**Background**

Builders of small robots and automated machines need a compact AC servo motor to drive one axis. It is sold without gearing or drive. We expect to make 20,000 a year for the middle of the market: cost matters, but early failures cost more. The maker is a motor company with machining, press, winding and assembly shops. Its regular suppliers cover castings, forgings, extrusions, plastics, rubber, sheet metal, magnets, cable, fasteners and surface treatment.

**Goals**

- 400 W: 1.27 N·m continuous at 3000 rpm, and 3.8 N·m peak.
- Work from the customer's 220 V class drive, which gives 2.7 A continuous and 8.1 A peak.
- Give 2500-line incremental position feedback with index and commutation signals.
- Turn smoothly at crawling speed.
- Let either lead be replaced without taking out the rotor.

**Constraints**

- Mounting: 50 h7 pilot, 3 mm high; four M5 screws on a 70 mm circle, put in from the motor's side.
- Shaft: tip 30 mm from the mounting face, 14 h7 over the outer 25 mm, with a 5 mm key and an M4 end thread.
- Leads end in the drive's 4-way power plug and 15-way signal plug.
- Behind the mounting face: at most 150 mm long and within a 72 mm square. On the cable side, fixed parts may reach 52 mm from the shaft's axis.
- Mass: at most 1.6 kg.
- Shaft load: 245 N radial at the tip with 98 N axial either way. Bearing life 15,000 h at rated speed under that load.
- Continuous duty in air up to 40 °C, on a 250 × 250 × 6 mm aluminium plate.
- IP54, and insulation to IEC 60034-1.
- A 60 N pull on a lead must not reach its electrical joints.
- No holding brake; the machine holds the axis when power is off.

The designer's answer:

**1. What the shaft and the drive ask**

Rated power is 1.27 N·m × 314 rad/s = 399 W. The drive's limits ask for 1.27 / 2.7 = 0.47 N·m/A, and the same at peak. I aim for 0.50 N·m/A hot. The line back EMF is then 0.50 / √3 × 314 = 91 V at full speed, well under 220 V.

The bearing centres lie 13 and 87.5 mm behind the mounting face. A load of 245 N at the shaft's tip puts 245 × 117.5 / 74.5 = 386 N on the front bearing and 141 N on the rear one. At the 14.3 mm circlip groove the C45 shaft sees 245 × 37.5 N·mm / 287 mm³ = 32 MPa. Even a notch factor of 4 gives 128 MPa, against about 250 MPa for C45 in fatigue.

**2. Twelve separately wound teeth**

The heads of the mounting screws leave 2 × (35 − 4.25) = 61.5 mm between them, which gives room for a stator 56 mm across. It is 48 mm long with a 31 mm bore. Each of its 12 teeth carries its own coil of 50 turns of 0.5 mm wire, and four coils in series make a phase of 2.2 Ω.

The alternative is a distributed winding, whose phases cross at the ends. Three coil ends, each up to 3.6 mm deep, would lie where one lies now. That adds about 14 mm and brings the motor to 148 of the 150 mm allowed. Its longer turns also add resistance, and heat is already the tightest limit.

Slot floors are arcs about the shaft, so the back iron is an even 3.4 mm. Half a pole's flux, about 2.5 × 10⁻⁴ Wb, over 3.4 × 48 mm gives 1.5 T. The sheets are 0.5 mm M400-50A electrical steel, because the field alternates at 200 Hz.

**3. Two magnet rows, staggered**

Eight poles against 12 teeth give 24 cogging steps a turn, 15° apart. I split the magnets into two rows 24 mm long and shift one by 7.5°, half a step, so that their main pulls oppose. One row of full-length magnets would need fewer pieces but would leave the cogging whole.

One sheet shape serves both rows: its poles lie 3.75° off its key tab, and the front pack is turned over. Sixteen NdFeB magnets are bonded to the core under a 0.15 mm aramid band, which leaves a 0.35 mm running gap.

**4. An extruded body between cast shields**

A one-piece cast body would need draft. Over 76.5 mm, 1° takes 1.3 mm a side, where the wall over the stator is only 2.5 mm. An extrusion has no draft and brings its screw channels with it. The 6063-T6 housing therefore sits between two A380 die castings, held by four M3 × 85 tie screws.

The section is a cross of two 61 × 40 mm bars. Its reliefs leave 4.75 mm beside each mounting screw's axis, which clears the 4.25 mm radius of an M5 head. The cover's rim leaves only 3.25 mm, so the screws go in from the side ahead of it, and a hex key reaches past.

The stator is shrunk into the housing with 0.08 mm of interference. Aluminium grows more than steel, so an 80 K rise takes away 11 × 10⁻⁶ × 56 × 80 = 0.05 mm. A pin through the housing keys the stack for that case.

**5. A front bearing that holds both ways**

The front 6202 is fixed and the rear 6001 slides under a wave washer of 60 N. The washer alone cannot hold the shaft against a 98 N push, so a steel retainer clamps the front outer ring. Its three screws come from the front, and their heads are sunk into the floor of the pilot's recess.

The rear bearing is 28 mm across and passes the 31 mm stator bore. The rotor can therefore go in from the front with both bearings on it.

With preload and pull together, the front bearing carries 0.56 × 386 + 1.8 × 158 = 500 N. Its life is (7650 / 500)³ = 3,580 million turns, or about 19,900 h at 3000 rpm.

**6. A complete encoder on a spring**

A bare disc and reader cost less, but their gap would change with heat. Between front bearing and rear shield, aluminium outgrows the shaft by about 83 × 11 × 10⁻⁶ × 80 = 0.07 mm. I buy a 2500-line hollow-shaft unit with its own bearings. A 0.2 mm spring plate stops its body from turning and gives way to this movement. Slots in the plate allow 7° each way for phasing.

**7. Leads that can be changed**

A lead moulded into the motor would be smaller but could not be replaced. Each lead instead enters a small nylon box through a gland. The power cores are spliced to the motor's tails inside their box, so that lead is changed with the motor shut. The encoder lead unplugs under the rear cover.

A brass ferrule crimped to each jacket bears on the inside of the box. The rubber ring in the gland only seals.

Flat gaskets are squeezed from 1 to 0.8 mm against solid stops, and 1 mm O-rings sit in 0.8 mm grooves. A lip seal closes the shaft, and copper washers seal the tie and retainer screws. Nitrile rubber is good for 100 °C, 1 °C less than the housing reaches. The O-rings and the lip seal are therefore fluorocarbon rubber, and the gaskets and gland rings are silicone. Both are good for at least 150 °C.

**8. Making it at 20,000 a year**

- Shields: die-cast and painted, with stock left on the faces that are turned.
- Housing: extruded, sawn, bored in one holding, drilled and painted.
- Stator and rotor sheets: stamped, 96 of each, interlocked by dimples.
- Retainer, balance rings and encoder spring: stamped.
- Shaft: turned, knurled under the core and milled, with a hardened seal track and ground fits. The knurl and the hardening aren't in the model yet.
- Tie screws: headed and rolled, because stock M3 screws are too short.
- End insulators, slot wedges, cover, boxes and gland nuts: moulded in flame-retardant PA6-GF30. Box threads are cut on a lathe, and the nuts are tapped.
- Slot liners, gaskets and labels: die-cut. Gland seals: compression moulded.
- Bought: bearings, encoder, magnets, wire, shaft seal, O-rings, plugs, crimps and standard fasteners.

**9. Assembly and service**

1. Line the stator, fit the insulators, wind it, push in the wedges, crimp the joints and varnish.
2. Drive the pin into the housing, warm the housing and drop the stator along the pin to its shoulder.
3. Clamp the front bearing in its shield.
4. Build and balance the rotor, press on the rear bearing and the front end, and fit the circlip.
5. Guide the rotor in from the front. Lead the four tails out at the top and close the rear shield.
6. Fit the shaft seal and key, splice the power lead and close its box.
7. Fit the encoder, hold the rotor with direct current, trim to the index and lock the spring.
8. Plug in the encoder lead, fit the cover, test, label and pack with the fitting instructions.

**10. Check against the brief**

- Rated and peak torque: to be tested. At 0.50 N·m/A, 2.7 A gives 1.35 N·m. At 8.1 A there is 4.05 N·m before saturation. A field calculation must show that saturation takes under 0.25 N·m. The 91 V of back EMF leaves room under the drive's 220 V.
- Feedback: met, 2500 lines with index and commutation tracks.
- Smooth crawling: to be tested.
- Lead replacement: met. A new encoder lead needs its board plug crimped on after threading.
- Mounting, shaft, plugs and no brake: met. Pilot 49.99 × 3 mm (h7 from 49.975), holes on 70 mm; shaft 13.995 mm (h7 from 13.982) over 25.5 mm, tip at 30 mm, 5 mm key, M4 thread; 4-way and 15-way plugs.
- Length: met, 134 of 150 mm. Width: met, 64 of 72 mm over the cover's rim. Cable side: met, 46 of 52 mm to the top of the power gland nut.
- Mass: not shown. A 400 W motor of this frame is listed at 1.33 kg; adding up the pieces gives nearer 1.45 kg, close to the 1.6 kg allowed. To be added up in full, leads included, and weighed.
- Shaft load and bearing fatigue: met by calculation, 19,900 h at the front bearing against 15,000 h. Grease life near 100 °C isn't shown: a high-temperature grease must be specified, its hours worked out, and tested.
- Continuous duty: not shown, and to be tested. About 73 W through 1.2 W/K puts the housing at 40 + 61 = 101 °C. The seals are good for at least 150 °C. The encoder sets the limit: it comes to an estimated 97 °C and is good for 100 °C. An error of 3 °C would use that up; unless tests show more room, an encoder with a higher rating is needed. No sensor warns of overheating. A housing at 101 °C burns at a touch, so the fitting instructions packed with every motor must call for an open guard wherever a hand can reach it.
- IP54, insulation and the 60 N pull: to be tested.
- Cost: not costed; to be priced before release.

Other weak spots:

- A rigid stator would stretch the housing to a mean of 0.08 / 56 × 69 GPa = 99 MPa. The 2 mm walls at the reliefs see more, perhaps near the 170 MPa yield, so the stress at the tightest fit must be worked out, the interference cut if need be, and the fit proved on the first housings.
- The power box's screws have only 2.8 mm of thread in the housing, because the stator lies just below.
- Only 0.8 mm of wall stands outside the heads of those screws. A tightening torque that thread and wall both bear must be worked out.

design.py (build123d, millimetres) builds the pieces and their assembly, and ends with product, the parts list, where each made piece names the folder of its shop programs. Part 1 of 2:

FILE: design.py
"""AC servo motor, 60 frame: 400 W, 1.27 N m at 3000 rpm, 220 V, 12 teeth, 8 poles, 2500-line encoder.

The shaft lies along x and the flange face is x = 0; names that end in _X are distances behind that face.
Round pieces are built along their own z, which points to the rear; their own y points up.
"""
from math import copysign, cos, radians, sin, tan

from build123d import *


AXIS_Z = 32

# Section shared by shields, housing and cover: a cross with round corners
FRAME, LOBE, LOBE_R, RELIEF_R = 61, 40, 2, 4
CAST_DRAFT, CORE_DRAFT, SEAT_DRAFT, MOULD_DRAFT, PIN_DRAFT, CAST_FILLET = 1, 2, 3, 0.75, 0.5, 0.8
MOULD_FILLET = 0.5  # inside corners of the mouldings
STOCK = 0.5  # left on the castings for turning
LEAD_IN, EDGE, MOUTH = 0.5, 0.3, 0.1  # chamfers of seats, of small edges and of tapped holes
M2, M2_5, M3, M4 = 2, 2.5, 3, 4
PITCH = {M2: 0.4, M2_5: 0.45, M3: 0.5, M4: 0.7}
CLEARANCE = {M2: 2.4, M2_5: 2.9, M3: 3.4}
TAP_DRILL = {M2: 1.6, M2_5: 2.05, M3: 2.5, M4: 3.3}

# Mounting face of the 60 frame: pilot 50 h7, four holes on a 70 circle
FLANGE_T, FLANGE_R = 6, 4
BOLT_CIRCLE, BOLT_HOLE, BOLT_SINK = 70, 5.5, 7
PILOT_D, PILOT_H = 49.99, 3
RECESS_D, RECESS_X = 47, 1

# Bearings: bore, outside, width, outside of the inner ring
FRONT_BEARING = (15, 35, 11, 21.4)  # 6202
REAR_BEARING = (12, 28, 8, 17.1)  # 6001
SEAT_PLAY, JOURNAL_GRIP = 0.01, 0.005  # H7 seats and k5 journals
FRONT_BEARING_X, REAR_BEARING_X = 7.5, 83.5
SEAL_X, SEAL_W = -1, 7

# Front shield
HOUSING_X = 13
COLLAR_X = FRONT_BEARING_X + FRONT_BEARING[2]
FRONT_HUB_X = COLLAR_X - 0.15  # short of the bearing, so that the retainer clamps the narrowest ring
FRONT_WEB_D = 29  # between seal and bearing
FRONT_POCKET, FRONT_POCKET_X = (40, 50.6), 4.5  # inner and outer diameter, and floor
RIB_W, BOSS_W, POCKET_CORNER_R = 2, 6.5, 1.6
RETAINER_CIRCLE, RETAINER_ANGLES, RETAINER_SINK_D = 41, (90, 210, 330), 4.8
RETAINER_SINK, RETAINER_SCREW_L = 2.4, 18  # each head lies on a sealing washer
RETAINER_D, RETAINER_BORE, RETAINER_T = 46, 30, 2.5
PEG_CIRCLE, PEG_ANGLES, PEG_D, PEG_H = 39.4, (30, 150), 3, 1.2  # centre and clock the retainer on the shield
PEG_HOLE, PEG_DRILLED, PEG_RIB_W = 3.1, 1.5, 5
TIE_CIRCLE, TIE_ANGLE, TIE_LENGTH = 62, 31, 85
TIE_SHANK, TIE_ROLLED = 2.7, 12  # headed from wire of the thread's pitch diameter
TIE_HEAD, TIE_THROAT, TIE_KEY, TIE_SOCKET = 5.5, 0.15, 2.5, 1.6
TIE_THREAD, TIE_DRILLED, TIE_SINK_D, TIE_SINK = 6.5, 8.5, 6, 4
LOBE_CORE_D, LOBE_CORE_DEPTH = 4, 9  # lightens the lobes' corners that carry no screw

# Housing
REAR_X = 89.5
HOUSING_L = REAR_X - HOUSING_X
FRONT_BORE, STATOR_BORE, SPIGOT_PLAY = 55, 55.92, 0.03  # the stator is shrunk in
CORD, GROOVE_W, GROOVE_DEPTH, GROOVE_FROM_FACE = 1, 1.5, 0.8, 1.2  # O-rings on the spigots
# The stator pin stands in the bore before the stator comes, guides it in, and keys it when heat eases the fit
PIN_D, PIN_L, PIN_RIDGES, PIN_HEAD, PIN_X = 2.5, 3, 2.56, (4.4, 1.5), 74.5  # under the power box
PIN_SINK_D, PIN_SINK = 4.8, 0.6  # a spot face for its head, which keeps its tip clear of the key slot's floor
WIRE_HOLE_D, WIRE_HOLE_X = 6, 81
BUSH_BORE, BUSH_L, BUSH_FLANGE_D, BUSH_FLANGE_T = 4.8, 2.5, 7.5, 0.7  # guards the four tails in that hole

# Rear shield
REAR_T = 6.5
REAR_FACE_X = REAR_X + REAR_T
REAR_SPIGOT, REAR_HUB_D, REAR_HUB_H, REAR_WALL, REAR_HOLE_D = 4, 32, 6.5, 3, 22
REAR_POCKET = (33.6, 52)  # its ribs end level with the joint face, clear of coils, joints and earth screw
EARTH_R, EARTH_ANGLE = 21, 300
SHIM_T, SHIM_BORE = 0.3, 20  # DIN 988
WAVE_T, WAVE_BORE, WAVE_FITTED, WAVE_H = 0.4, 23.2, 2, 2.3

# Shaft: output end 14 h7 x 30, with an ISO 773 keyway
SHAFT_D, SHAFT_TIP_X, SHOULDER_X = 13.995, -30, -4.5
KEY_W, KEY_L, KEY_FROM_TIP, KEYWAY_DEPTH = 5, 20.5, 2, 3
KEYWAY_W = 4.97  # P9, which grips the key
CORE_KEYWAY_W, CORE_KEYWAY_R, FLAT_R = 4, 6.8, 3.5  # keyway for the rotor packs and flat for the encoder, in line with the key
TIP_SINK_D = 5.3
TIP_THREAD, TIP_DRILLED = 15, 18
CLIP_T, CLIP_GROOVE_D, CLIP_GROOVE_W = 1, 14.3, 1.1  # DIN 471
COLLAR_D, CORE_SEAT_D, NECK_D, STUB_D, ENCODER_SEAT_D = 19, 16.04, 15, 11, 7.99
SHAFT_END_X, END_THREAD, END_DRILLED = 109, 8, 10.5

# Stator: one ring, needle wound with 50 turns of 0.5 wire a tooth; 2.2 ohm a phase, 0.50 N m/A hot
TEETH, SHEET_T, SHEETS, STACK_X = 12, 0.5, 96, 29
STACK_L = SHEETS * SHEET_T
STATOR_D, AIR_BORE = 56, 31
TOOTH_W, TOOTH_TIP, SLOT_MOUTH, SLOT_R = 4, 16.3, 2.4, 0.3
YOKE, FLOOR_ARC = 3.4, 16  # the back iron is even all round: each slot's floor is an arc about the shaft, with a short flat at each end
FLOOR_R = STATOR_D / 2 - YOKE
DIMPLES, DIMPLE_CIRCLE, DIMPLE_D, DIMPLE_H, DIMPLE_GRIP = 4, 46, 1.5, 0.25, 0.02  # interlock the sheets
KEYSLOT_W, KEYSLOT_DEPTH = 2.7, 1.6  # takes the stator pin
CREEPAGE = 2.5  # liners and insulator plates stand so far beyond the stack
LINER_T, LINER_LIP = 0.2, 1.3  # the lips cover the tooth tips and leave the mouth 2 wide for the needle
INSULATOR_D, INSULATOR_BORE = 54.6, 31.2
SADDLE_H, SADDLE_R = 0.5, 0.4  # carry the wire over the liners' edges
FENCE_H, FENCE_T, LIP_H, LIP_T = 4, 1, 2.5, 1.1  # keep the coil ends in place
NOTCH_R, NOTCH_W, NOTCH_MOUTH = 26, 3, 7  # leads the stator onto its pin at the front, and lets the tails out at the rear
GATE_FLAT, FENCE_DRAFT = 0.6, 1.5  # the insulator is gated on a flat in its rim, which keeps the vestige clear of the housing
COIL_INNER, COIL_WIRE, NEEDLE_LANE = 17.6, 0.5, 1.5  # the winding needle is 1.2 wide
COIL_OUTER = FLOOR_R - LINER_T
WEDGE_STEM, WEDGE_PLAY = 1.3, 0.1  # the wedge shuts the mouth, and its stem parts the two phases in the lane
WEDGE_TIP_R = COIL_OUTER - WEDGE_PLAY
JOINT_D, JOINT_L, JOINT_R = 3, 8, 21.5
SLEEVE_D, CROSSOVER_R = 1.1, (18.2, 19.4, 23.9)  # each phase's crossovers run in glass sleeving on a circle of their own

# Rotor: two packs of the same sheet. The front one is turned over on the keyway, which staggers the magnet rows
POLES, STAGGER = 8, 7.5
CORE_D, CORE_BORE, KEEPER_W, KEEPER_H = 24, 16, 0.6, 0.6  # keepers are the ribs between the magnets
TAB_W, TAB_R = 3.95, 7  # runs in the shaft's keyway
CORE_DIMPLE_CIRCLE, CORE_DIMPLE_D = 20.8, 1.2  # interlock the sheets; those of the last sheet stand in a balance ring's holes
MAGNET_T, MAGNET_EDGE, MAGNET_ARC = 3, 2, 41
BAND_T = 0.15  # leaves an air gap of 0.35
RING_D = CORE_D + 2 * MAGNET_T
RING_T, RING_HOLE_D, RING_HOLE_CIRCLE = 1.5, 2, 21.4

# Encoder: a bought hollow-shaft unit, aligned and preloaded by its maker, on the motor maker's spring plate
ENCODER_X, ENCODER_D, ENCODER_L = 99.5, 40, 18
FLEX_W, FLEX_DEPTH = 24, 0.5  # room for the spring to flex, between the pads under its ears
M2_THREAD, M2_DRILLED = 5, 6.5
HUB_X, HUB_D, HUB_L, HUB_BORE, HUB_BORE_L, HUB_FLAT_L = 97.5, 12, 18, 8, 12, 5  # 8 H7, with a flat at its index
SPRING_T, SPRING_BEND_R, SPRING_RING, SPRING_BORE = 0.2, 1.2, 23, 16
WING_W, WING_STEP, WING_END, WING_CIRCLE, WING_SLOT, WING_CORNER_R = 14, 19, 27.5, 48, 6, 1.5
EAR_W, EAR_CIRCLE = 7, 30
SOCKET_Y, SOCKET = 11.5, (17, 2.9, 4.25)  # 15 ways at 1 mm
BOARD_PLUG, PLUG_DEPTH, PLUG_GRIP = (15.6, 1.9, 5), 3, 0.04

# Encoder cover
COVER_X, COVER_END_X = 94.5, 134
COVER_L = COVER_END_X - COVER_X
RIM_L, RIM_PROUD, RIM_R, RIM_BLEND, COVER_PROUD, COVER_EDGE_R = 3.5, 1.5, 0.7, 0.5, 0.2, 0.7
COVER_WALL, SKIRT_PLAY = 2, 0.15
COVER_CIRCLE, COVER_ANGLE, COVER_SCREW_L = 60, 60, 40
NOTCH_DEPTH, NOTCH_ROOM = 4.5, 3.5
PILLAR_ROOM, STOP_ROOM, PILLAR_HOLE = 4.8, 2.7, 3.7  # the cover screws pass through pillars that stand on the shield
GASKET_T, GASKET_FITTED, GASKET_WEB, GASKET_PLAY = 1, 0.8, 3, 0.1  # soft silicone, 40 Shore A
COVER_RIB_W, COVER_RIB_H, COVER_RIB_PAST, TAPPING_PILOT, TAPPING_DEPTH = 5.4, 9, 3, 1.85, 7  # blind
WINDOW_L, WINDOW_W, WINDOW_R, WINDOW_AT = 10, 7, 2, (10.2, 0.3)  # under the encoder box; the wired board plug passes it endwise

# Gland boxes: x runs back from the gland face, z up from the foot
BOX_L, BOX_W, BOX_H, BOX_R = 17, 23, 14, 0.8
FOOT_H, FOOT_SIDE, FOOT_REAR = 2, 0.6, 1.5
BOX_WALL, BOX_BOSS = 1.8, 7.4
RAIL_W, RAIL_LUG = 0.8, 4.4  # the box stands on two rails, which set the gasket's squeeze
POWER_SINK_D, ENCODER_SINK_D = 5.2, 5  # at the mouth; at the floor each leaves its screw's head more play than the hole leaves the shank
POWER_SINK, ENCODER_SINK, POWER_SCREW_L, TAPPING_D, TAPPING_L = 7.6, 8, 10, 2.2, 13  # the power box's screws end clear of the stator
POWER_BOX_X, POWER_GLAND, POWER_SCREWS = 69, (0, 7.7), ((6.5, 8), (6.5, -8))
ENCODER_BOX_X, ENCODER_BOX_Y, ENCODER_GLAND, ENCODER_SCREWS = 114.5, -5.5, (-3.5, 7), ((4.5, 7.8), (12.7, -7.8))
BOX_Z = AXIS_Z + FRAME / 2 + GASKET_FITTED
GLAND_FACE = 0.2  # where the slide parts from the cavity
SWELL_D, SWELL_L, SWELL_TAPER = 13.6, 4.5, 8  # the power gland's boss breaks through the top of its box
GLAND_THREAD, GLAND_PITCH, GLAND_L, GLAND_BORE = 11, 1, 5.5, 6.8
GLAND_COLLAR_D, GLAND_COLLAR_L, GLAND_RELIEF_D, GLAND_RELIEF_W, GLAND_RELIEF_R = 12.8, 0.5, 9.7, 1.5, 0.4
NUT_D, NUT_L, NUT_GRIP_L, NUT_FLATS, NUT_HEX_L, NUT_NOSE_D, NUT_MOUTH_D = 14, 10, 6.4, 12, 2.8, 11, 8.2
NUT_RIBS, NUT_RIB_H, NUT_BAND_D, NUT_BAND_L, NUT_CHAMFER = 40, 0.25, 13.3, 1, 0.6
NUT_BORE_L, NUT_THREAD_L = 8.4, 6.2
NUT_ENTRY_D, NUT_ENTRY_L = 11.2, 1.4  # a plain entry, which passes over the end of the thread
SEAL_NOSE_D, SEAL_NOSE_L = 8.1, 1.2  # shows as a ring in the mouth of the nut
GLAND_SEAL_L, GLAND_SEAL_RIDGE = 4, 6  # squeezed to 3.4 when the nut seats on the collar
LEAD_D = 6.5
# A ferrule is crimped into each jacket. It bears on the box's front wall against a pull, and on a pad above it against a twist
FERRULE_X, FERRULE_L, FERRULE_FLATS, FERRULE_BORE, FERRULE_PLAY, FERRULE_PAD_W = 1.95, 3.5, 7.4, 6, 0.1, 5
TAIL_D, SPLICE_D, SPLICE_L = 1.3, 2.4, 6  # the power cores meet the motor's tails in the box
SPLICE_AT, SPLICE_SLANT, SPLICE_PITCH = (10.4, 5.2), 45, 3
PAIR_D, PAIR_PITCH, LOOP_X, LOOP_R = 1.2, 1.3, 129.5, 14  # the encoder lead's pairs, and their service loop

# Labels: front edge, length, width, corner radius
FILM_T = 0.2
NAMEPLATE, WARNING_LABEL, SEAL_LABEL = (21.5, 30, 39, 2), (24, 50, 20, 0.5), (74, 20, 40, 0.5)

# Lead plugs: Mini-Universal MATE-N-LOK pattern, 4.14 pitch
PLUG_PITCH, SILO_W, SILO_L, PLUG_BODY_L = 4.14, 3.7, 9, 14
SHELL = (26, 18, 30)
ENCODER_PLUG_AT, ENCODER_PLUG_TURN = (253, 112), -33
POWER_PLUG_AT = (240, -118)


def polar(radius, angle):
    return radius * cos(radians(angle)), radius * sin(radians(angle))


def half_section(points):
    """An outline of (diameter, z) points, to be revolved about z."""
    with BuildSketch(Plane.XZ) as outline:
        Polygon(*[(d / 2, z) for d, z in points], align=None)
    return outline.sketch


def frame_section(z, grow=0.0):
    """The cross-shaped section at height z, grown all round."""
    reliefs = LOBE + 2 * RELIEF_R
    with BuildSketch(Plane.XY.offset(z)) as section:
        Rectangle(reliefs, reliefs)
        with GridLocations(reliefs, reliefs, 2, 2):
            Circle(RELIEF_R - grow, mode=Mode.SUBTRACT)
        for turn in (0, 90):
            RectangleRounded(FRAME + 2 * grow, LOBE + 2 * grow, max(LOBE_R + grow, 1), rotation=turn)
    return section.sketch


def shield_pockets(mouth, floor, inner, outer, ribs):
    """The pockets of a shield between hub and spigot, parted by ribs of (angle, width)."""
    with BuildPart() as pockets:
        with BuildSketch(Plane.XY.offset(mouth)) as section:
            Circle(outer / 2)
            Circle(inner / 2, mode=Mode.SUBTRACT)
            for angle, width in ribs:
                Rectangle(outer, width, rotation=angle, align=(Align.MIN, Align.CENTER), mode=Mode.SUBTRACT)
            fillet(section.vertices(), POCKET_CORNER_R)
        extrude(amount=floor - mouth, taper=CORE_DRAFT)
        fillet(pockets.edges().filter_by_position(Axis.Z, floor - 0.01, floor + 0.01), CAST_FILLET)
    return pockets.part


def tapped_hole(size, thread, drilled):
    """A blind tapped hole with a countersunk mouth; it runs from z = 0 toward -z and ends in the drill's point."""
    core = TAP_DRILL[size]
    with BuildPart() as hole:
        revolve(half_section([(0, 0), (size + 2 * MOUTH, 0), (size, -MOUTH), (size, -thread), (core, -thread), (core, -drilled), (0, -drilled - 0.3 * core)]), Axis.Z)
    return hole.part


def drafted_pin(d, z0, z1, draft=MOULD_DRAFT):
    """A core pin of diameter d at z0 that narrows toward z1."""
    with BuildPart() as pin:
        revolve(half_section([(0, z0), (d, z0), (d - 2 * abs(z1 - z0) * tan(radians(draft)), z1), (0, z1)]), Axis.Z)
    return pin.part


def die_core(d, mouth, floor):
    """The core of a round seat in a die casting."""
    with BuildPart() as core:
        add(drafted_pin(d, mouth, floor, SEAT_DRAFT))
        fillet(core.edges().filter_by(GeomType.CIRCLE).sort_by(SortBy.RADIUS)[0], CAST_FILLET)
    return core.part


# ---------------------------------------------------------------- frame

FRONT_SPIGOT_D, REAR_SPIGOT_D = FRONT_BORE - SPIGOT_PLAY, STATOR_BORE - SPIGOT_PLAY
FRONT_SEAT_D, REAR_SEAT_D = FRONT_BEARING[1] + SEAT_PLAY, REAR_BEARING[1] + SEAT_PLAY
FRONT_GROOVE_Z, REAR_GROOVE_Z = HOUSING_X + GROOVE_FROM_FACE, -GROOVE_FROM_FACE - GROOVE_W
REAR_SEAT_Z = REAR_BEARING_X + REAR_BEARING[2] + SHIM_T + WAVE_FITTED - REAR_X
OUTSIDE = 2 * FRAME


def front_shield_casting():
    """As it leaves the die, with stock on every face that is turned."""
    with BuildPart() as casting:
        with BuildSketch(Plane.XY.offset(-STOCK)):
            RectangleRounded(FRAME, FRAME, FLANGE_R)
        extrude(amount=FLANGE_T + STOCK, taper=CAST_DRAFT)
        extrude(frame_section(-STOCK), amount=HOUSING_X + 2 * STOCK, taper=CAST_DRAFT)
        for d, root, end in ((PILOT_D, 0, -PILOT_H - STOCK), (FRONT_BORE, HOUSING_X, FRONT_HUB_X + STOCK)):
            add(drafted_pin(d + 2.5 * STOCK, root, end, CORE_DRAFT))
            fillet(casting.edges(Select.NEW).filter_by(GeomType.CIRCLE), CAST_FILLET)
        # recess, and the cores of the seal seat, the bearing seat and the web between them
        seat, web_front, web_rear = FRONT_BEARING[1] - STOCK, SEAL_X + SEAL_W - STOCK, FRONT_BEARING_X + STOCK
        add(die_core(RECESS_D, -PILOT_H - STOCK, RECESS_X), mode=Mode.SUBTRACT)
        add(die_core(seat, RECESS_X, web_front), mode=Mode.SUBTRACT)
        add(die_core(seat, FRONT_HUB_X + STOCK, web_rear), mode=Mode.SUBTRACT)
        add(drafted_pin(FRONT_WEB_D - 2 * STOCK, web_rear, web_front, SEAT_DRAFT), mode=Mode.SUBTRACT)
        # pockets between hub and spigot; the wide ribs carry the retainer's screws and pegs
        ribs = [(a, BOSS_W if a in RETAINER_ANGLES else PEG_RIB_W if a in PEG_ANGLES else RIB_W) for a in range(30, 360, 60)]
        add(shield_pockets(FRONT_HUB_X + STOCK, FRONT_POCKET_X, *FRONT_POCKET, ribs), mode=Mode.SUBTRACT)
        # cored leads for the tie screws, and cores in the lobes' other corners
        with PolarLocations(TIE_CIRCLE / 2, 4, TIE_ANGLE):
            add(drafted_pin(TAP_DRILL[M3], HOUSING_X + STOCK, HOUSING_X - TIE_THREAD - STOCK, CORE_DRAFT), mode=Mode.SUBTRACT)
        with PolarLocations(TIE_CIRCLE / 2, 4, 90 - TIE_ANGLE):
            add(die_core(LOBE_CORE_D, HOUSING_X + STOCK, HOUSING_X - LOBE_CORE_DEPTH), mode=Mode.SUBTRACT)
    return casting.part


def make_front_shield():
    with BuildPart() as shield:
        add(front_shield_casting())
        # flange face and pilot
        revolve(half_section([(0, -2 * PILOT_H), (OUTSIDE, -2 * PILOT_H), (OUTSIDE, 0), (PILOT_D, 0), (PILOT_D, EDGE - PILOT_H),
                              (PILOT_D - 2 * EDGE, -PILOT_H), (0, -PILOT_H)]), Axis.Z, mode=Mode.SUBTRACT)
        # joint face, spigot and O-ring groove
        spigot, root = FRONT_SPIGOT_D, FRONT_BORE - 2 * GROOVE_DEPTH
        revolve(half_section([(0, FRONT_HUB_X), (spigot - 2 * LEAD_IN, FRONT_HUB_X), (spigot, FRONT_HUB_X - LEAD_IN), (spigot, FRONT_GROOVE_Z + GROOVE_W),
                              (root, FRONT_GROOVE_Z + GROOVE_W), (root, FRONT_GROOVE_Z), (spigot, FRONT_GROOVE_Z), (spigot, HOUSING_X),
                              (OUTSIDE, HOUSING_X), (OUTSIDE, 2 * FRONT_HUB_X), (0, 2 * FRONT_HUB_X)]), Axis.Z, mode=Mode.SUBTRACT)
        # seal seat, web and bearing seat
        seat = FRONT_SEAT_D
        revolve(half_section([(0, RECESS_X), (seat + 2 * EDGE, RECESS_X), (seat, RECESS_X + EDGE), (seat, SEAL_X + SEAL_W), (FRONT_WEB_D, SEAL_X + SEAL_W),
                              (FRONT_WEB_D, FRONT_BEARING_X), (seat, FRONT_BEARING_X), (seat, FRONT_HUB_X - LEAD_IN),
                              (seat + 2 * LEAD_IN, FRONT_HUB_X), (0, FRONT_HUB_X)]), Axis.Z, mode=Mode.SUBTRACT)
        with Locations(Plane.XY.rotated((180, 0, 0))):
            with PolarLocations(BOLT_CIRCLE / 2, 4, 45):
                CounterSinkHole(BOLT_HOLE / 2, BOLT_SINK / 2, FLANGE_T + 1, 90)
        with Locations(*[Location((*polar(RETAINER_CIRCLE / 2, a), RECESS_X), (180, 0, 0)) for a in RETAINER_ANGLES]):
            CounterBoreHole(CLEARANCE[M2_5] / 2, RETAINER_SINK_D / 2, RETAINER_SINK, FRONT_HUB_X)
        with Locations(*[(*polar(PEG_CIRCLE / 2, a), FRONT_HUB_X) for a in PEG_ANGLES]):
            CounterSinkHole(PEG_HOLE / 2, PEG_HOLE / 2 + 2 * MOUTH, PEG_DRILLED, 90)
        with Locations((0, 0, HOUSING_X)), PolarLocations(TIE_CIRCLE / 2, 4, TIE_ANGLE):
            add(tapped_hole(M3, TIE_THREAD, TIE_DRILLED), mode=Mode.SUBTRACT)
    return shield.part


def housing_section(bore):
    """The extruded section, with a screw channel in each corner of each lobe."""
    with BuildSketch() as section:
        add(frame_section(0))
        Circle(bore / 2, mode=Mode.SUBTRACT)
        for angle in (TIE_ANGLE, 90 - TIE_ANGLE):
            with PolarLocations(TIE_CIRCLE / 2, 4, angle):
                Circle(CLEARANCE[M3] / 2, mode=Mode.SUBTRACT)
    return section.sketch


def make_housing():
    with BuildPart() as housing:
        extrude(housing_section(FRONT_BORE), amount=HOUSING_L)
        shoulder = STACK_X - HOUSING_X
        revolve(half_section([(0, 0), (FRONT_BORE + 2 * LEAD_IN, 0), (FRONT_BORE, LEAD_IN), (FRONT_BORE, shoulder), (STATOR_BORE, shoulder),
                              (STATOR_BORE, HOUSING_L - LEAD_IN), (STATOR_BORE + 2 * LEAD_IN, HOUSING_L), (0, HOUSING_L)]), Axis.Z, mode=Mode.SUBTRACT)
        top = Plane((0, FRAME / 2, 0), x_dir=(0, 0, 1), z_dir=(0, 1, 0))
        with Locations(top):
            with Locations((WIRE_HOLE_X - HOUSING_X, 0)):
                CounterSinkHole(WIRE_HOLE_D / 2, WIRE_HOLE_D / 2 + EDGE, FRAME / 4, 90)
            with Locations(*[(POWER_BOX_X - HOUSING_X + x, y) for x, y in POWER_SCREWS]):
                Hole(M2_5 / 2, FRAME / 4)
            with Locations((PIN_X - HOUSING_X, 0)):
                Hole(PIN_SINK_D / 2, PIN_SINK)
            with Locations((PIN_X - HOUSING_X, 0, -PIN_SINK)):
                CounterSinkHole(PIN_D / 2, PIN_D / 2 + EDGE, FRAME / 4, 90)
    return housing.part


def rear_shield_casting():
    """As it leaves the die; z = 0 is the face that meets the housing."""
    with BuildPart() as casting:
        extrude(frame_section(-STOCK), amount=REAR_T + 2 * STOCK, taper=CAST_DRAFT)
        spigot_end, hub_end = -REAR_SPIGOT - STOCK, -REAR_HUB_H - STOCK
        add(drafted_pin(STATOR_BORE + 2.5 * STOCK, 0, spigot_end, CORE_DRAFT))
        fillet(casting.edges(Select.NEW).filter_by(GeomType.CIRCLE), CAST_FILLET)
        add(drafted_pin(REAR_HUB_D + 2 * STOCK, spigot_end, hub_end, CORE_DRAFT))
        add(die_core(REAR_BEARING[1] - STOCK, hub_end, REAR_SEAT_Z - STOCK), mode=Mode.SUBTRACT)
        add(drafted_pin(REAR_HOLE_D - STOCK, REAR_SEAT_Z - STOCK, REAR_T + STOCK, SEAT_DRAFT), mode=Mode.SUBTRACT)
        # ring-shaped room between hub and spigot, and pockets below it; the wide ribs carry the encoder's wings and the earth screw
        (inner, outer), lean = REAR_POCKET, -2 * spigot_end * tan(radians(CORE_DRAFT))
        revolve(half_section([(inner, spigot_end), (outer, spigot_end), (outer - lean, 0), (inner + lean, 0)]), Axis.Z, mode=Mode.SUBTRACT)
        ribs = [(a, BOSS_W if a in (0, 180, EARTH_ANGLE) else RIB_W) for a in range(0, 360, 60)]
        add(shield_pockets(0, REAR_T - REAR_WALL, inner + lean, outer - lean, ribs), mode=Mode.SUBTRACT)
    return casting.part


def make_rear_shield():
    with BuildPart() as shield:
        add(rear_shield_casting())
        # hub end, spigot, O-ring groove and joint face
        spigot, root = REAR_SPIGOT_D, STATOR_BORE - 2 * GROOVE_DEPTH
        revolve(half_section([(0, -REAR_HUB_H), (REAR_HUB_D, -REAR_HUB_H), (REAR_HUB_D, -REAR_SPIGOT), (spigot - 2 * LEAD_IN, -REAR_SPIGOT),
                              (spigot, -REAR_SPIGOT + LEAD_IN), (spigot, REAR_GROOVE_Z), (root, REAR_GROOVE_Z), (root, REAR_GROOVE_Z + GROOVE_W),
                              (spigot, REAR_GROOVE_Z + GROOVE_W), (spigot, 0), (OUTSIDE, 0), (OUTSIDE, -2 * REAR_HUB_H), (0, -2 * REAR_HUB_H)]),
                Axis.Z, mode=Mode.SUBTRACT)
        # bearing seat, shaft hole and encoder face
        seat = REAR_SEAT_D
        revolve(half_section([(0, -REAR_HUB_H), (seat + 2 * LEAD_IN, -REAR_HUB_H), (seat, -REAR_HUB_H + LEAD_IN), (seat, REAR_SEAT_Z), (REAR_HOLE_D, REAR_SEAT_Z),
                              (REAR_HOLE_D, REAR_T), (OUTSIDE, REAR_T), (OUTSIDE, 2 * REAR_T), (0, 2 * REAR_T)]), Axis.Z, mode=Mode.SUBTRACT)
        with Locations((0, 0, REAR_T)):
            with PolarLocations(TIE_CIRCLE / 2, 4, TIE_ANGLE):
                CounterBoreHole(CLEARANCE[M3] / 2, TIE_SINK_D / 2, TIE_SINK, REAR_T)
            with PolarLocations(COVER_CIRCLE / 2, 4, COVER_ANGLE):
                Hole(M3 / 2, REAR_T)
            with PolarLocations(WING_CIRCLE / 2, 2):
                Hole(M3 / 2, REAR_T)
            with Locations(polar(EARTH_R, EARTH_ANGLE)):
                Hole(M3 / 2, REAR_T)
    return shield.part


def make_tie_screw():
    """A through bolt, longer than stock M3 screws; z = 0 is the underside of its head."""
    thread_end = TIE_ROLLED - TIE_LENGTH
    with BuildPart() as screw:
        revolve(half_section([(0, -TIE_LENGTH), (M3, -TIE_LENGTH), (M3, thread_end), (TIE_SHANK, thread_end), (TIE_SHANK, -TIE_THROAT),
                              (TIE_SHANK + 2 * TIE_THROAT, 0), (TIE_HEAD, 0), (TIE_HEAD, M3 - EDGE), (TIE_HEAD - 2 * EDGE, M3), (0, M3)]), Axis.Z)
        with BuildSketch(Plane.XY.offset(M3)):
            RegularPolygon(TIE_KEY / 2, 6, major_radius=False)
        extrude(amount=-TIE_SOCKET, mode=Mode.SUBTRACT)
    return screw.part


def half_shear(pit_d, peg_d, thickness, height):
    """The pit that a half-shear leaves under a sheet, and the peg that it raises on top."""
    with BuildPart() as pit:
        Cylinder(pit_d / 2, height, align=(Align.CENTER, Align.CENTER, Align.MIN))
    with BuildPart(Plane.XY.offset(thickness)) as peg:
        Cylinder(peg_d / 2, height, align=(Align.CENTER, Align.CENTER, Align.MIN))
    return pit.part, peg.part


def make_bearing_retainer():
    """Its pegs point at the shield."""
    pit, peg = half_shear(PEG_D, PEG_D, RETAINER_T, PEG_H)
    with BuildPart() as retainer:
        with BuildSketch():
            Circle(RETAINER_D / 2)
            Circle(RETAINER_BORE / 2, mode=Mode.SUBTRACT)
            with Locations(*[polar(RETAINER_CIRCLE / 2, a) for a in RETAINER_ANGLES]):
                Circle(M2_5 / 2, mode=Mode.SUBTRACT)
        extrude(amount=RETAINER_T)
        with Locations(*[polar(PEG_CIRCLE / 2, a) for a in PEG_ANGLES]):
            add(pit, mode=Mode.SUBTRACT)
            add(peg)
    return retainer.part


# ---------------------------------------------------------------- stator

HALF_PITCH = 180 / TEETH
FLOOR_LEAN = HALF_PITCH - FLOOR_ARC / 2  # of the floor's flats, from square to their teeth
TOOTH_ROOT = FLOOR_R / cos(radians(FLOOR_LEAN)) - TOOTH_W / 2 * tan(radians(FLOOR_LEAN))


def slot_corners(mouth):
    """Corners of the slot that lies about +x, starting at 'mouth' along its lower tooth's lip. The middle one is rounded to the floor's arc."""
    on_tooth = [mouth, (TOOTH_TIP, TOOTH_W / 2), (TOOTH_ROOT, TOOTH_W / 2), polar(FLOOR_R / cos(radians(FLOOR_ARC / 2)), HALF_PITCH)]
    lower = [Vector(p).rotate(Axis.Z, -HALF_PITCH) for p in on_tooth]
    return [(p.X, p.Y) for p in lower] + [(p.X, -p.Y) for p in lower[-2::-1]]


def slot_outline():
    """The slot with its opening, which runs out into the bore."""
    lip = TOOTH_TIP * tan(radians(HALF_PITCH)) - SLOT_MOUTH / 2 / cos(radians(HALF_PITCH))
    return [(AIR_BORE / 2 - 1, -SLOT_MOUTH / 2), *slot_corners((TOOTH_TIP, lip)), (AIR_BORE / 2 - 1, SLOT_MOUTH / 2)]


SLOT_RADII = [SLOT_R] * 4 + [FLOOR_R] + [SLOT_R] * 4


def toothed_section(outside, bore):
    with BuildSketch() as slot:
        with BuildLine():
            FilletPolyline(*slot_outline(), radius=SLOT_RADII, close=True)
        make_face()
    with BuildSketch() as section:
        Circle(outside / 2)
        Circle(bore / 2, mode=Mode.SUBTRACT)
        with PolarLocations(0, TEETH, HALF_PITCH):
            add(slot.sketch, mode=Mode.SUBTRACT)
    return section.sketch


def make_stator_lamination():
    pit, peg = half_shear(DIMPLE_D, DIMPLE_D + DIMPLE_GRIP, SHEET_T, DIMPLE_H)
    with BuildPart() as sheet:
        extrude(toothed_section(STATOR_D, AIR_BORE), amount=SHEET_T)
        with BuildSketch():
            with Locations((0, STATOR_D / 2)):
                RectangleRounded(KEYSLOT_W, 2 * KEYSLOT_DEPTH, SLOT_R)
        extrude(amount=SHEET_T, mode=Mode.SUBTRACT)
        with PolarLocations(DIMPLE_CIRCLE / 2, DIMPLES):
            add(pit, mode=Mode.SUBTRACT)
            add(peg)
    return sheet.part


LINER_L = STACK_L + 2 * CREEPAGE
LINER_CORNERS = slot_corners((TOOTH_TIP, TOOTH_W / 2 + LINER_LIP))
LINER_RADII = [2 * LINER_T] * 2 + [FLOOR_R] + [2 * LINER_T] * 2  # outside


def make_slot_liner():
    with BuildPart() as liner:
        with BuildSketch():
            with BuildLine():
                FilletPolyline(*LINER_CORNERS, radius=LINER_RADII)
                offset(amount=LINER_T, side=Side.LEFT)
            make_face()
        extrude(amount=LINER_L)
    return liner.part


COIL_WINDOW = (TOOTH_W + 2 * LINER_T, LINER_L + 2 * SADDLE_H)


def insulator_outline(z, inset=0.0):
    """The insulator's rim at height z, with the gate's flat opposite the notch."""
    radius = INSULATOR_D / 2 - inset
    with BuildSketch(Plane.XY.offset(z)) as outline:
        Circle(radius)
        with Locations((0, -radius)):
            Rectangle(INSULATOR_D, 2 * GATE_FLAT, mode=Mode.SUBTRACT)
    return outline.sketch


def make_end_insulator():
    top, lip = CREEPAGE + FENCE_H, COIL_INNER - LIP_T
    with BuildPart() as fence:
        extrude(insulator_outline(CREEPAGE), amount=FENCE_H, taper=FENCE_DRAFT)
        extrude(insulator_outline(top, FENCE_T - FENCE_H * tan(radians(FENCE_DRAFT))), amount=-FENCE_H, taper=FENCE_DRAFT, mode=Mode.SUBTRACT)
    with BuildPart() as saddle:
        with Locations((lip, 0, CREEPAGE)):
            Box(TOOTH_ROOT - lip, COIL_WINDOW[0], SADDLE_H, align=(Align.MIN, Align.CENTER, Align.MIN))
        fillet(saddle.edges().filter_by(Axis.X).group_by(Axis.Z)[-1], SADDLE_R)
        with BuildSketch(Plane.XY.offset(CREEPAGE)):
            with Locations((lip, 0)):
                Rectangle(LIP_T, COIL_WINDOW[0], align=(Align.MIN, Align.CENTER))
        extrude(amount=LIP_H, taper=MOULD_DRAFT)
    with BuildPart() as insulator:
        with BuildSketch():
            add(toothed_section(STATOR_D, INSULATOR_BORE))
            add(insulator_outline(0), mode=Mode.INTERSECT)
        extrude(amount=CREEPAGE)
        add(fence.part)
        with PolarLocations(0, TEETH):
            add(saddle.part)
        with BuildSketch(Plane.XZ.offset(-NOTCH_R)):
            Polygon((-NOTCH_W / 2, 0), (NOTCH_W / 2, 0), (NOTCH_W / 2, CREEPAGE), (NOTCH_MOUTH / 2, top), (-NOTCH_MOUTH / 2, top), (-NOTCH_W / 2, CREEPAGE), align=None)
        extrude(amount=-2 * FENCE_T, mode=Mode.SUBTRACT)
        # pits that sit on the pegs of the last sheet
        with PolarLocations(DIMPLE_CIRCLE / 2, DIMPLES):
            Cylinder(DIMPLE_D / 2 + 0.1, DIMPLE_H + 0.1, align=(Align.CENTER, Align.CENTER, Align.MIN), mode=Mode.SUBTRACT)
    return insulator.part


def coil_build(radius):
    """Thickness of the winding at that distance along its tooth."""
    return radius * tan(radians(HALF_PITCH)) - NEEDLE_LANE / 2 / cos(radians(HALF_PITCH)) - COIL_WINDOW[0] / 2


def make_coil():
    """50 turns round the tooth that lies along +x, out to the liners on the slot floors."""
    build = coil_build(COIL_OUTER)
    with BuildPart() as coil:
        with BuildSketch(Plane.YZ.offset(COIL_OUTER)):
            RectangleRounded(COIL_WINDOW[0] + 2 * build, COIL_WINDOW[1] + 2 * build, build)
        extrude(amount=COIL_INNER - COIL_OUTER, taper=HALF_PITCH)
        Cylinder(COIL_OUTER, 2 * LINER_L, mode=Mode.INTERSECT)
        Box(STATOR_D, *COIL_WINDOW, mode=Mode.SUBTRACT)
        fillet(coil.edges(Select.LAST).filter_by(Axis.Z).group_by(Axis.X)[-1], COIL_WIRE / 2)
    return coil.part


def wedge_head():
    """Corners of the wedge's head, between the liner's lips and both coils: across the slot, and out from the shaft's axis."""
    floor, roof, flank, lean = TOOTH_TIP + LINER_T, COIL_INNER - WEDGE_PLAY / 2, COIL_WINDOW[0] / 2 + 2 * WEDGE_PLAY, tan(radians(HALF_PITCH))
    half = [Vector(p).rotate(Axis.Z, -HALF_PITCH) for p in ((floor, floor * lean), (floor, flank), (roof, flank), (roof, roof * lean))]
    return [(p.Y, p.X) for p in half] + [(-p.Y, p.X) for p in half[2:0:-1]]


WEDGE_SHOULDER_R = wedge_head()[2][1]


def make_slot_wedge():
    """A T section along x; z runs out from the shaft's axis."""
    with BuildPart() as wedge:
        with BuildSketch(Plane.YZ):
            Polygon(*wedge_head(), align=None)
        extrude(amount=COIL_WINDOW[1] / 2, both=True)
        with BuildSketch(Plane.XY.offset(WEDGE_SHOULDER_R)):
            Rectangle(COIL_WINDOW[1], WEDGE_STEM)
        extrude(amount=WEDGE_TIP_R - WEDGE_SHOULDER_R, taper=MOULD_DRAFT)
    return wedge.part


def make_winding_joint():
    with BuildPart() as joint:
        Cylinder(JOINT_D / 2, JOINT_L, rotation=(90, 0, 0))
        chamfer(joint.edges().filter_by(GeomType.CIRCLE), 0.4)
    return joint.part


# ---------------------------------------------------------------- rotor

CORE_FRONT_X, CORE_REAR_X = STACK_X - RING_T, STACK_X + STACK_L + RING_T + LEAD_IN
FRONT_JOURNAL, REAR_JOURNAL = FRONT_BEARING[0] + JOURNAL_GRIP, REAR_BEARING[0] + JOURNAL_GRIP
STUB_X = REAR_BEARING_X + REAR_BEARING[2] + LEAD_IN
KEY_X = SHAFT_TIP_X + KEY_FROM_TIP + KEY_L / 2
CORE_KEYWAY_X, FLAT_X = CORE_FRONT_X - 0.2, HUB_X + HUB_BORE_L - HUB_FLAT_L - LEAD_IN  # where their straight parts begin
# Steps of the shaft from each end to the collar: diameter, where it starts, lead-in chamfer
FRONT_STEPS = [(SHAFT_D, SHAFT_TIP_X, 0.7), (FRONT_JOURNAL, SHOULDER_X, 0.4), (COLLAR_D, COLLAR_X, 0.3)]
REAR_STEPS = [(ENCODER_SEAT_D, SHAFT_END_X, 0.5), (STUB_D, HUB_X, 0.3), (REAR_JOURNAL, STUB_X, 0.4), (NECK_D, REAR_BEARING_X, 0.3),
              (CORE_SEAT_D, CORE_REAR_X, 0.4), (COLLAR_D, CORE_FRONT_X, 0.3)]


def stepped(steps, way):
    """(diameter, z) corners of a row of chamfered steps that rises along 'way'. A low step is all chamfer."""
    points, last = [], 0
    for d, z, lead in steps:
        shoulder = [(d - 2 * lead, z)] if d - 2 * lead - last > LEAD_IN else []
        points += [(last, z), *shoulder, (d, z + way * lead)]
        last = d
    return points


def make_shaft():
    with BuildPart() as shaft:
        revolve(half_section(stepped(FRONT_STEPS, 1) + stepped(REAR_STEPS, -1)[::-1]), Axis.Z)
        groove_front = FRONT_BEARING_X - CLIP_GROOVE_W
        revolve(half_section([(CLIP_GROOVE_D, groove_front), (COLLAR_D, groove_front), (COLLAR_D, FRONT_BEARING_X), (CLIP_GROOVE_D, FRONT_BEARING_X)]),
                Axis.Z, mode=Mode.SUBTRACT)
        with BuildSketch(Plane.YZ.offset(SHAFT_D / 2 - KEYWAY_DEPTH)):
            with Locations((0, KEY_X)):
                SlotOverall(KEY_L, KEYWAY_W, rotation=90)
        extrude(amount=KEYWAY_DEPTH, mode=Mode.SUBTRACT)
        # keyway of the rotor packs, open to the rear, and the encoder's flat
        with BuildSketch(Plane.YZ.offset(CORE_KEYWAY_R)):
            with Locations((0, (CORE_KEYWAY_X + REAR_BEARING_X) / 2)):
                SlotCenterToCenter(REAR_BEARING_X - CORE_KEYWAY_X, CORE_KEYWAY_W, rotation=90)
        extrude(amount=COLLAR_D / 2, mode=Mode.SUBTRACT)
        with Locations((FLAT_R, 0, FLAT_X)):
            Box(ENCODER_SEAT_D, ENCODER_SEAT_D, HUB_BORE_L, align=(Align.MIN, Align.CENTER, Align.MIN), mode=Mode.SUBTRACT)
        with Locations(Location((0, 0, SHAFT_TIP_X), (180, 0, 0))):
            add(tapped_hole(M4, TIP_THREAD, TIP_DRILLED), mode=Mode.SUBTRACT)
            CounterSinkHole(M4 / 2, TIP_SINK_D / 2, M4, 90)
        with Locations((0, 0, SHAFT_END_X)):
            add(tapped_hole(M3, END_THREAD, END_DRILLED), mode=Mode.SUBTRACT)
    return shaft.part


def core_bore():
    """The bore of rotor sheets and balance rings, with the key tab at +x."""
    with BuildSketch() as bore:
        Circle(CORE_BORE / 2)
        with Locations((TAB_R, 0)):
            RectangleRounded(TAB_W, TAB_W, SLOT_R, align=(Align.MIN, Align.CENTER), mode=Mode.SUBTRACT)
    return bore.sketch


def rotor_section():
    """A pole's middle lies half the stagger past the key tab."""
    with BuildSketch() as section:
        Circle(CORE_D / 2)
        with PolarLocations(CORE_D / 2, POLES, 180 / POLES + STAGGER / 2):
            RectangleRounded(2 * KEEPER_H, KEEPER_W, 0.25)
        add(core_bore(), mode=Mode.SUBTRACT)
    return section.sketch


def make_rotor_lamination():
    pit, peg = half_shear(CORE_DIMPLE_D, CORE_DIMPLE_D + DIMPLE_GRIP, SHEET_T, DIMPLE_H)
    with BuildPart() as sheet:
        extrude(rotor_section(), amount=SHEET_T)
        with PolarLocations(CORE_DIMPLE_CIRCLE / 2, DIMPLES, 180 / DIMPLES):
            add(pit, mode=Mode.SUBTRACT)
            add(peg)
    return sheet.part


def make_balance_ring():
    """Closes the magnet row; its holes take the balancing putty."""
    with BuildPart() as ring:
        with BuildSketch():
            Circle(RING_D / 2)
            add(core_bore(), mode=Mode.SUBTRACT)
            with PolarLocations(RING_HOLE_CIRCLE / 2, POLES):
                Circle(RING_HOLE_D / 2, mode=Mode.SUBTRACT)
        extrude(amount=RING_T)
    return ring.part


def make_magnet():
    seat, half = CORE_D / 2, MAGNET_ARC / 2
    with BuildPart() as magnet:
        with BuildSketch():
            with BuildLine():
                back = ThreePointArc(polar(seat, -half), (seat, 0), polar(seat, half))
                crown = ThreePointArc(polar(seat + MAGNET_EDGE, -half), (seat + MAGNET_T, 0), polar(seat + MAGNET_EDGE, half))
                Line(back @ 0, crown @ 0)
                Line(back @ 1, crown @ 1)
            make_face()
        extrude(amount=STACK_L / 2)
    return magnet.part


def make_ring(bore, outside, length):
    """A plain ring on z = 0: rotor band, shim and washers."""
    with BuildPart() as ring:
        with BuildSketch():
            Circle(outside / 2)
            Circle(bore / 2, mode=Mode.SUBTRACT)
        extrude(amount=length)
    return ring.part


# ---------------------------------------------------------------- encoder

SPRING_H = ENCODER_X - REAR_FACE_X
SOCKET_X = ENCODER_X + ENCODER_L

def make_encoder_body():
    """The bought encoder's case, with two tapped pads in front and its keyed socket behind."""
    with BuildPart() as body:
        add(make_ring(HUB_D + 0.06, ENCODER_D, ENCODER_L))
        chamfer(body.edges().filter_by(GeomType.CIRCLE).group_by(SortBy.RADIUS)[-1], EDGE)
        with BuildSketch():
            Rectangle(2 * ENCODER_D, FLEX_W)
        extrude(amount=FLEX_DEPTH, mode=Mode.SUBTRACT)
        with Locations(*[Location((0, side * EAR_CIRCLE / 2, 0), (180, 0, 0)) for side in (1, -1)]):
            add(tapped_hole(M2, M2_THREAD, M2_DRILLED), mode=Mode.SUBTRACT)
        with Locations((0, SOCKET_Y, ENCODER_L)):
            Box(*SOCKET, align=(Align.CENTER, Align.CENTER, Align.MIN))
            with Locations((0, 0, SOCKET[2] - PLUG_DEPTH)):
                Box(*BOARD_PLUG, align=(Align.CENTER, Align.CENTER, Align.MIN), mode=Mode.SUBTRACT)
                with Locations((BOARD_PLUG[0] / 3, BOARD_PLUG[1] / 2)):  # keyway
                    Box(1, 1, BOARD_PLUG[2], align=(Align.CENTER, Align.MIN, Align.MIN), mode=Mode.SUBTRACT)
    return body.part


def make_encoder_hub():
    """The bought encoder's hollow shaft. The flat in its bore lies at the index and at a rising edge of U."""
    with BuildPart() as hub:
        revolve(half_section([(HUB_BORE + 2 * EDGE, 0), (HUB_D - 2 * EDGE, 0), (HUB_D, EDGE), (HUB_D, HUB_L - EDGE), (HUB_D - 2 * EDGE, HUB_L),
                              (CLEARANCE[M3], HUB_L), (CLEARANCE[M3], HUB_BORE_L), (HUB_BORE, HUB_BORE_L), (HUB_BORE, EDGE)]), Axis.Z)
        with Locations((FLAT_R + 0.02, 0, HUB_BORE_L)):
            Box(1, HUB_BORE / 2, HUB_FLAT_L, align=(Align.MIN, Align.CENTER, Align.MAX))
    return hub.part


def spring_plan(wing_end, slot_at):
    """The spring plate from above, or its flat blank: a ring with two ears and two slotted wings."""
    with BuildSketch() as plan:
        Circle(SPRING_RING / 2)
        SlotCenterToCenter(EAR_CIRCLE, EAR_W, rotation=90)
        RectangleRounded(2 * wing_end, WING_W, WING_CORNER_R)
        Circle(SPRING_BORE / 2, mode=Mode.SUBTRACT)
        with PolarLocations(EAR_CIRCLE / 2, 2, 90):
            Circle(CLEARANCE[M2] / 2, mode=Mode.SUBTRACT)
        with PolarLocations(slot_at, 2):
            SlotCenterToCenter(WING_SLOT, CLEARANCE[M3], rotation=90, mode=Mode.SUBTRACT)
    return plan.sketch


def make_encoder_spring():
    """Holds the encoder body against turning and lets it follow the shaft's run-out."""
    low, high, reach = SPRING_T / 2, SPRING_H - SPRING_T / 2, WING_END + 1
    with BuildPart() as spring:
        with BuildSketch(Plane.XZ):
            with BuildLine():
                FilletPolyline((-reach, low), (-WING_STEP, low), (-WING_STEP, high), (WING_STEP, high), (WING_STEP, low), (reach, low),
                               radius=SPRING_BEND_R + SPRING_T / 2)
                offset(amount=SPRING_T / 2)
            make_face()
        extrude(amount=ENCODER_D / 2, both=True)
        extrude(spring_plan(WING_END, WING_CIRCLE / 2), amount=2 * SPRING_H, both=True, mode=Mode.INTERSECT)
    return spring.part


def make_board_plug():
    with BuildPart() as plug:
        Box(BOARD_PLUG[0] + PLUG_GRIP, *BOARD_PLUG[1:], align=(Align.CENTER, Align.CENTER, Align.MIN))
        with Locations((BOARD_PLUG[0] / 3, BOARD_PLUG[1] / 2)):  # key
            Box(0.9, 0.5, BOARD_PLUG[2], align=(Align.CENTER, Align.MIN, Align.MIN))
        with Locations((0, 0, BOARD_PLUG[2])):  # grip
            Box(SOCKET[0], SOCKET[1], 1.5, align=(Align.CENTER, Align.CENTER, Align.MAX))
    return plug.part


# ---------------------------------------------------------------- cover, boxes and glands

SKIRT_L = REAR_FACE_X + GASKET_FITTED - COVER_X
# The cover's top face, with x and y as on the encoder box that stands there
COVER_PAD = Plane((ENCODER_BOX_Y, FRAME / 2, ENCODER_BOX_X - COVER_X), x_dir=(0, 0, 1), z_dir=(0, 1, 0))


def notch_section(z, room):
    """That much room round the four cover screws, open toward the corners of their lobes."""
    x, y = polar(COVER_CIRCLE / 2, COVER_ANGLE)
    with BuildSketch() as notch:
        with Locations((x - room, y - room)):
            RectangleRounded(LOBE / 2, LOBE / 2, room - 0.5, align=Align.MIN)
    with BuildSketch(Plane.XY.offset(z)) as notches:
        with PolarLocations(0, 4):
            add(notch.sketch)
    return notches.sketch


def cover_room():
    """All that the core forms inside the cover."""
    top = COVER_L - COVER_WALL
    with BuildPart() as room:
        extrude(frame_section(SKIRT_L, COVER_PROUD - COVER_WALL), amount=top - SKIRT_L, taper=MOULD_DRAFT)
        fillet(room.edges().group_by(Axis.Z)[-1], MOULD_FILLET)
        extrude(notch_section(top, NOTCH_ROOM + COVER_WALL), amount=-NOTCH_DEPTH, taper=CORE_DRAFT, mode=Mode.SUBTRACT)
        extrude(notch_section(top, PILLAR_ROOM), amount=SKIRT_L - top, taper=MOULD_DRAFT, mode=Mode.SUBTRACT)
        # ribs that take the encoder box's screws
        for x, y in ENCODER_SCREWS:
            with BuildSketch(Plane.XY.offset(top)):
                with Locations((ENCODER_BOX_Y + y, FRAME / 2)):
                    RectangleRounded(COVER_RIB_W, 2 * COVER_RIB_H, 1)
            extrude(amount=COVER_PAD.origin.Z + x - COVER_RIB_PAST - top, taper=MOULD_DRAFT, mode=Mode.SUBTRACT)
        extrude(frame_section(0, SKIRT_PLAY), amount=SKIRT_L, taper=MOULD_DRAFT)
        # the pillars' feet, which set the gasket's squeeze, and this half of their holes
        extrude(notch_section(SKIRT_L, STOP_ROOM), amount=-GASKET_FITTED, mode=Mode.SUBTRACT)
        with PolarLocations(COVER_CIRCLE / 2, 4, COVER_ANGLE):
            add(drafted_pin(PILLAR_HOLE, SKIRT_L - GASKET_FITTED, COVER_L / 2, PIN_DRAFT))
    return room.part


def cover_top_holes():
    """The wire window and the two screw pilots, which a slide forms."""
    with BuildPart() as pins:
        with BuildSketch(COVER_PAD):
            with Locations(WINDOW_AT):
                RectangleRounded(WINDOW_L, WINDOW_W, WINDOW_R)
        extrude(amount=-COVER_WALL - 1, taper=CORE_DRAFT)
        with Locations(COVER_PAD), Locations(*ENCODER_SCREWS):
            add(drafted_pin(TAPPING_PILOT, 0, -TAPPING_DEPTH))
    return pins.part


def make_encoder_cover():
    with BuildPart() as cover:
        extrude(frame_section(RIM_L, COVER_PROUD), amount=COVER_L - RIM_L, taper=MOULD_DRAFT)
        fillet(cover.edges().group_by(Axis.Z)[-1], COVER_EDGE_R)
        with BuildPart() as rim:
            extrude(frame_section(0, RIM_PROUD), amount=RIM_L, taper=MOULD_DRAFT)
            fillet(rim.edges().group_by(Axis.Z)[-1], RIM_R)
        fillet(cover.faces().filter_by(Plane.XY).group_by(Axis.Z)[1][0].inner_wires()[0].edges(), RIM_BLEND)
        # level seat for the encoder box
        with BuildSketch(COVER_PAD):
            Rectangle(BOX_L + FOOT_REAR, BOX_W + 2 * FOOT_SIDE, align=(Align.MIN, Align.CENTER))
        extrude(amount=-1)
        extrude(notch_section(COVER_L, NOTCH_ROOM), amount=-NOTCH_DEPTH, taper=CORE_DRAFT, mode=Mode.SUBTRACT)
        add(cover_room(), mode=Mode.SUBTRACT)
        add(cover_top_holes(), mode=Mode.SUBTRACT)
        with PolarLocations(COVER_CIRCLE / 2, 4, COVER_ANGLE):
            add(drafted_pin(PILLAR_HOLE, COVER_L - NOTCH_DEPTH, COVER_L / 2, PIN_DRAFT), mode=Mode.SUBTRACT)
    return cover.part


def make_cover_gasket():
    """It passes inside the cover screws."""
    with BuildSketch() as opening:
        add(frame_section(0, -GASKET_WEB))
        add(notch_section(0, STOP_ROOM + GASKET_PLAY + GASKET_WEB), mode=Mode.SUBTRACT)
    with BuildPart() as gasket:
        with BuildSketch():
            add(frame_section(0))
            add(notch_section(0, STOP_ROOM + GASKET_PLAY), mode=Mode.SUBTRACT)
            add(opening.sketch, mode=Mode.SUBTRACT)
        extrude(amount=GASKET_T)
    return gasket.part


def box_room(screws, gland):
    """The wire room of a gland box, between its walls, its two screw bosses and the pad over the ferrule."""
    depth = BOX_H - BOX_WALL
    with BuildPart() as room:
        with BuildSketch():
            with Locations((BOX_L / 2, 0)):
                RectangleRounded(BOX_L - 2 * BOX_WALL, BOX_W - 2 * BOX_WALL, 1)
        extrude(amount=depth, taper=MOULD_DRAFT)
        fillet(room.edges().group_by(Axis.Z)[-1], MOULD_FILLET)
        for x, y in screws:
            nearer_end = 0 if x < BOX_L / 2 else BOX_L
            with BuildSketch(Plane.XY.offset(depth)):
                with Locations(((x + nearer_end) / 2, 1.25 * y)):
                    RectangleRounded(abs(x - nearer_end) + BOX_BOSS, abs(y) / 2 + BOX_BOSS, 3)
            extrude(amount=-depth, taper=MOULD_DRAFT, mode=Mode.SUBTRACT)
        with BuildSketch(Plane.XY.offset(depth)):
            with Locations((0, gland[0])):
                RectangleRounded(2 * (FERRULE_X + FERRULE_L), FERRULE_PAD_W, MOULD_FILLET)
        extrude(amount=gland[1] + FERRULE_FLATS / 2 + FERRULE_PLAY - depth, taper=MOULD_DRAFT, mode=Mode.SUBTRACT)
    return room.part


def foot_section():
    with BuildSketch() as foot:
        RectangleRounded(BOX_L + FOOT_REAR, BOX_W + 2 * FOOT_SIDE, BOX_R, align=(Align.MIN, Align.CENTER))
    return foot.sketch


def rail_section(screws, grow=0.0):
    """The rails under both sides of a box, with a lug round each screw."""
    edge = BOX_W / 2 + FOOT_SIDE
    with BuildSketch() as rails:
        with GridLocations(0, 2 * edge, 1, 2):
            Rectangle(BOX_L + FOOT_REAR, 2 * (RAIL_W + grow), align=(Align.MIN, Align.CENTER))
        for x, y in screws:
            with Locations((x, copysign(edge, y))):
                SlotCenterToCenter(2 * (edge - abs(y)), RAIL_LUG + 2 * grow, rotation=90)
        add(foot_section(), mode=Mode.INTERSECT)
    return rails.sketch


def gland_plane(gland):
    """The gland face of a box, at the gland's y and z; its own z points out along the lead."""
    return Plane((0, *gland), x_dir=(0, 1, 0), z_dir=(-1, 0, 0))


def box_moulding(screws, sink_d, sink, gland):
    """A gland box as moulded, with a plain stub for the thread."""
    with BuildPart() as box:
        with BuildSketch():
            RectangleRounded(BOX_L, BOX_W, BOX_R, align=(Align.MIN, Align.CENTER))
        extrude(amount=BOX_H, taper=MOULD_DRAFT)
        fillet(box.edges().group_by(Axis.Z)[-1], EDGE)
        extrude(foot_section(), amount=FOOT_H, taper=MOULD_DRAFT)
        extrude(rail_section(screws), amount=-GASKET_FITTED)
        with Locations(gland_plane(gland)):
            if gland[1] + SWELL_D / 2 > BOX_H:
                add(drafted_pin(SWELL_D, -GLAND_FACE, -SWELL_L, SWELL_TAPER))
            add(drafted_pin(GLAND_COLLAR_D, -1, GLAND_COLLAR_L))
            add(drafted_pin(GLAND_THREAD + STOCK, 0, GLAND_L))
        add(box_room(screws, gland), mode=Mode.SUBTRACT)
        with Locations(gland_plane(gland)):
            add(drafted_pin(GLAND_BORE + 0.2, GLAND_L, -BOX_WALL - 0.5), mode=Mode.SUBTRACT)
        with Locations(*screws):
            add(drafted_pin(sink_d, BOX_H, BOX_H - sink, PIN_DRAFT), mode=Mode.SUBTRACT)
            add(drafted_pin(CLEARANCE[M2_5] + 0.1, -GASKET_FITTED, BOX_H - sink), mode=Mode.SUBTRACT)
    return box.part


def gland_box(screws, sink_d, sink, gland):
    """The thread's relief runs in at 45 degrees and is round at the collar, so that the stub has no sharp notch."""
    relief_end, ramp = GLAND_COLLAR_L + GLAND_RELIEF_W, (GLAND_THREAD - GLAND_RELIEF_D) / 2
    with BuildPart() as turned:
        revolve(half_section([(GLAND_RELIEF_D, GLAND_COLLAR_L), (NUT_D, GLAND_COLLAR_L), (NUT_D, GLAND_L), (GLAND_THREAD - 2 * LEAD_IN, GLAND_L),
                              (GLAND_THREAD, GLAND_L - LEAD_IN), (GLAND_THREAD, relief_end), (GLAND_RELIEF_D, relief_end - ramp)]), Axis.Z)
        fillet(turned.edges().filter_by(GeomType.CIRCLE).group_by(SortBy.RADIUS)[0], GLAND_RELIEF_R)
    with BuildPart() as box:
        add(box_moulding(screws, sink_d, sink, gland))
        with Locations(gland_plane(gland)):
            add(turned.part, mode=Mode.SUBTRACT)
    return box.part


def make_power_box():
    return gland_box(POWER_SCREWS, POWER_SINK_D, POWER_SINK, POWER_GLAND)


def make_encoder_box():
    return gland_box(ENCODER_SCREWS, ENCODER_SINK_D, ENCODER_SINK, ENCODER_GLAND)


def box_gasket(screws, *windows):
    """Each window is a place, a length and a width."""
    with BuildPart() as gasket:
        with BuildSketch():
            add(foot_section())
            for place, length, width in windows:
                with Locations(place):
                    RectangleRounded(length, width, WINDOW_R, mode=Mode.SUBTRACT)
            add(rail_section(screws, GASKET_PLAY), mode=Mode.SUBTRACT)
        extrude(amount=GASKET_T)
    return gasket.part


def make_power_box_gasket():
    """Its window takes the wire bush and the stator pin's head."""
    bush, head = BUSH_FLANGE_D + 0.5, PIN_HEAD[0] + 0.5
    return box_gasket(POWER_SCREWS, ((WIRE_HOLE_X - POWER_BOX_X, 0), bush, bush), ((PIN_X - POWER_BOX_X + head / 2, 0), 2 * head, head))


def make_encoder_box_gasket():
    return box_gasket(ENCODER_SCREWS, (WINDOW_AT, WINDOW_L, WINDOW_W))
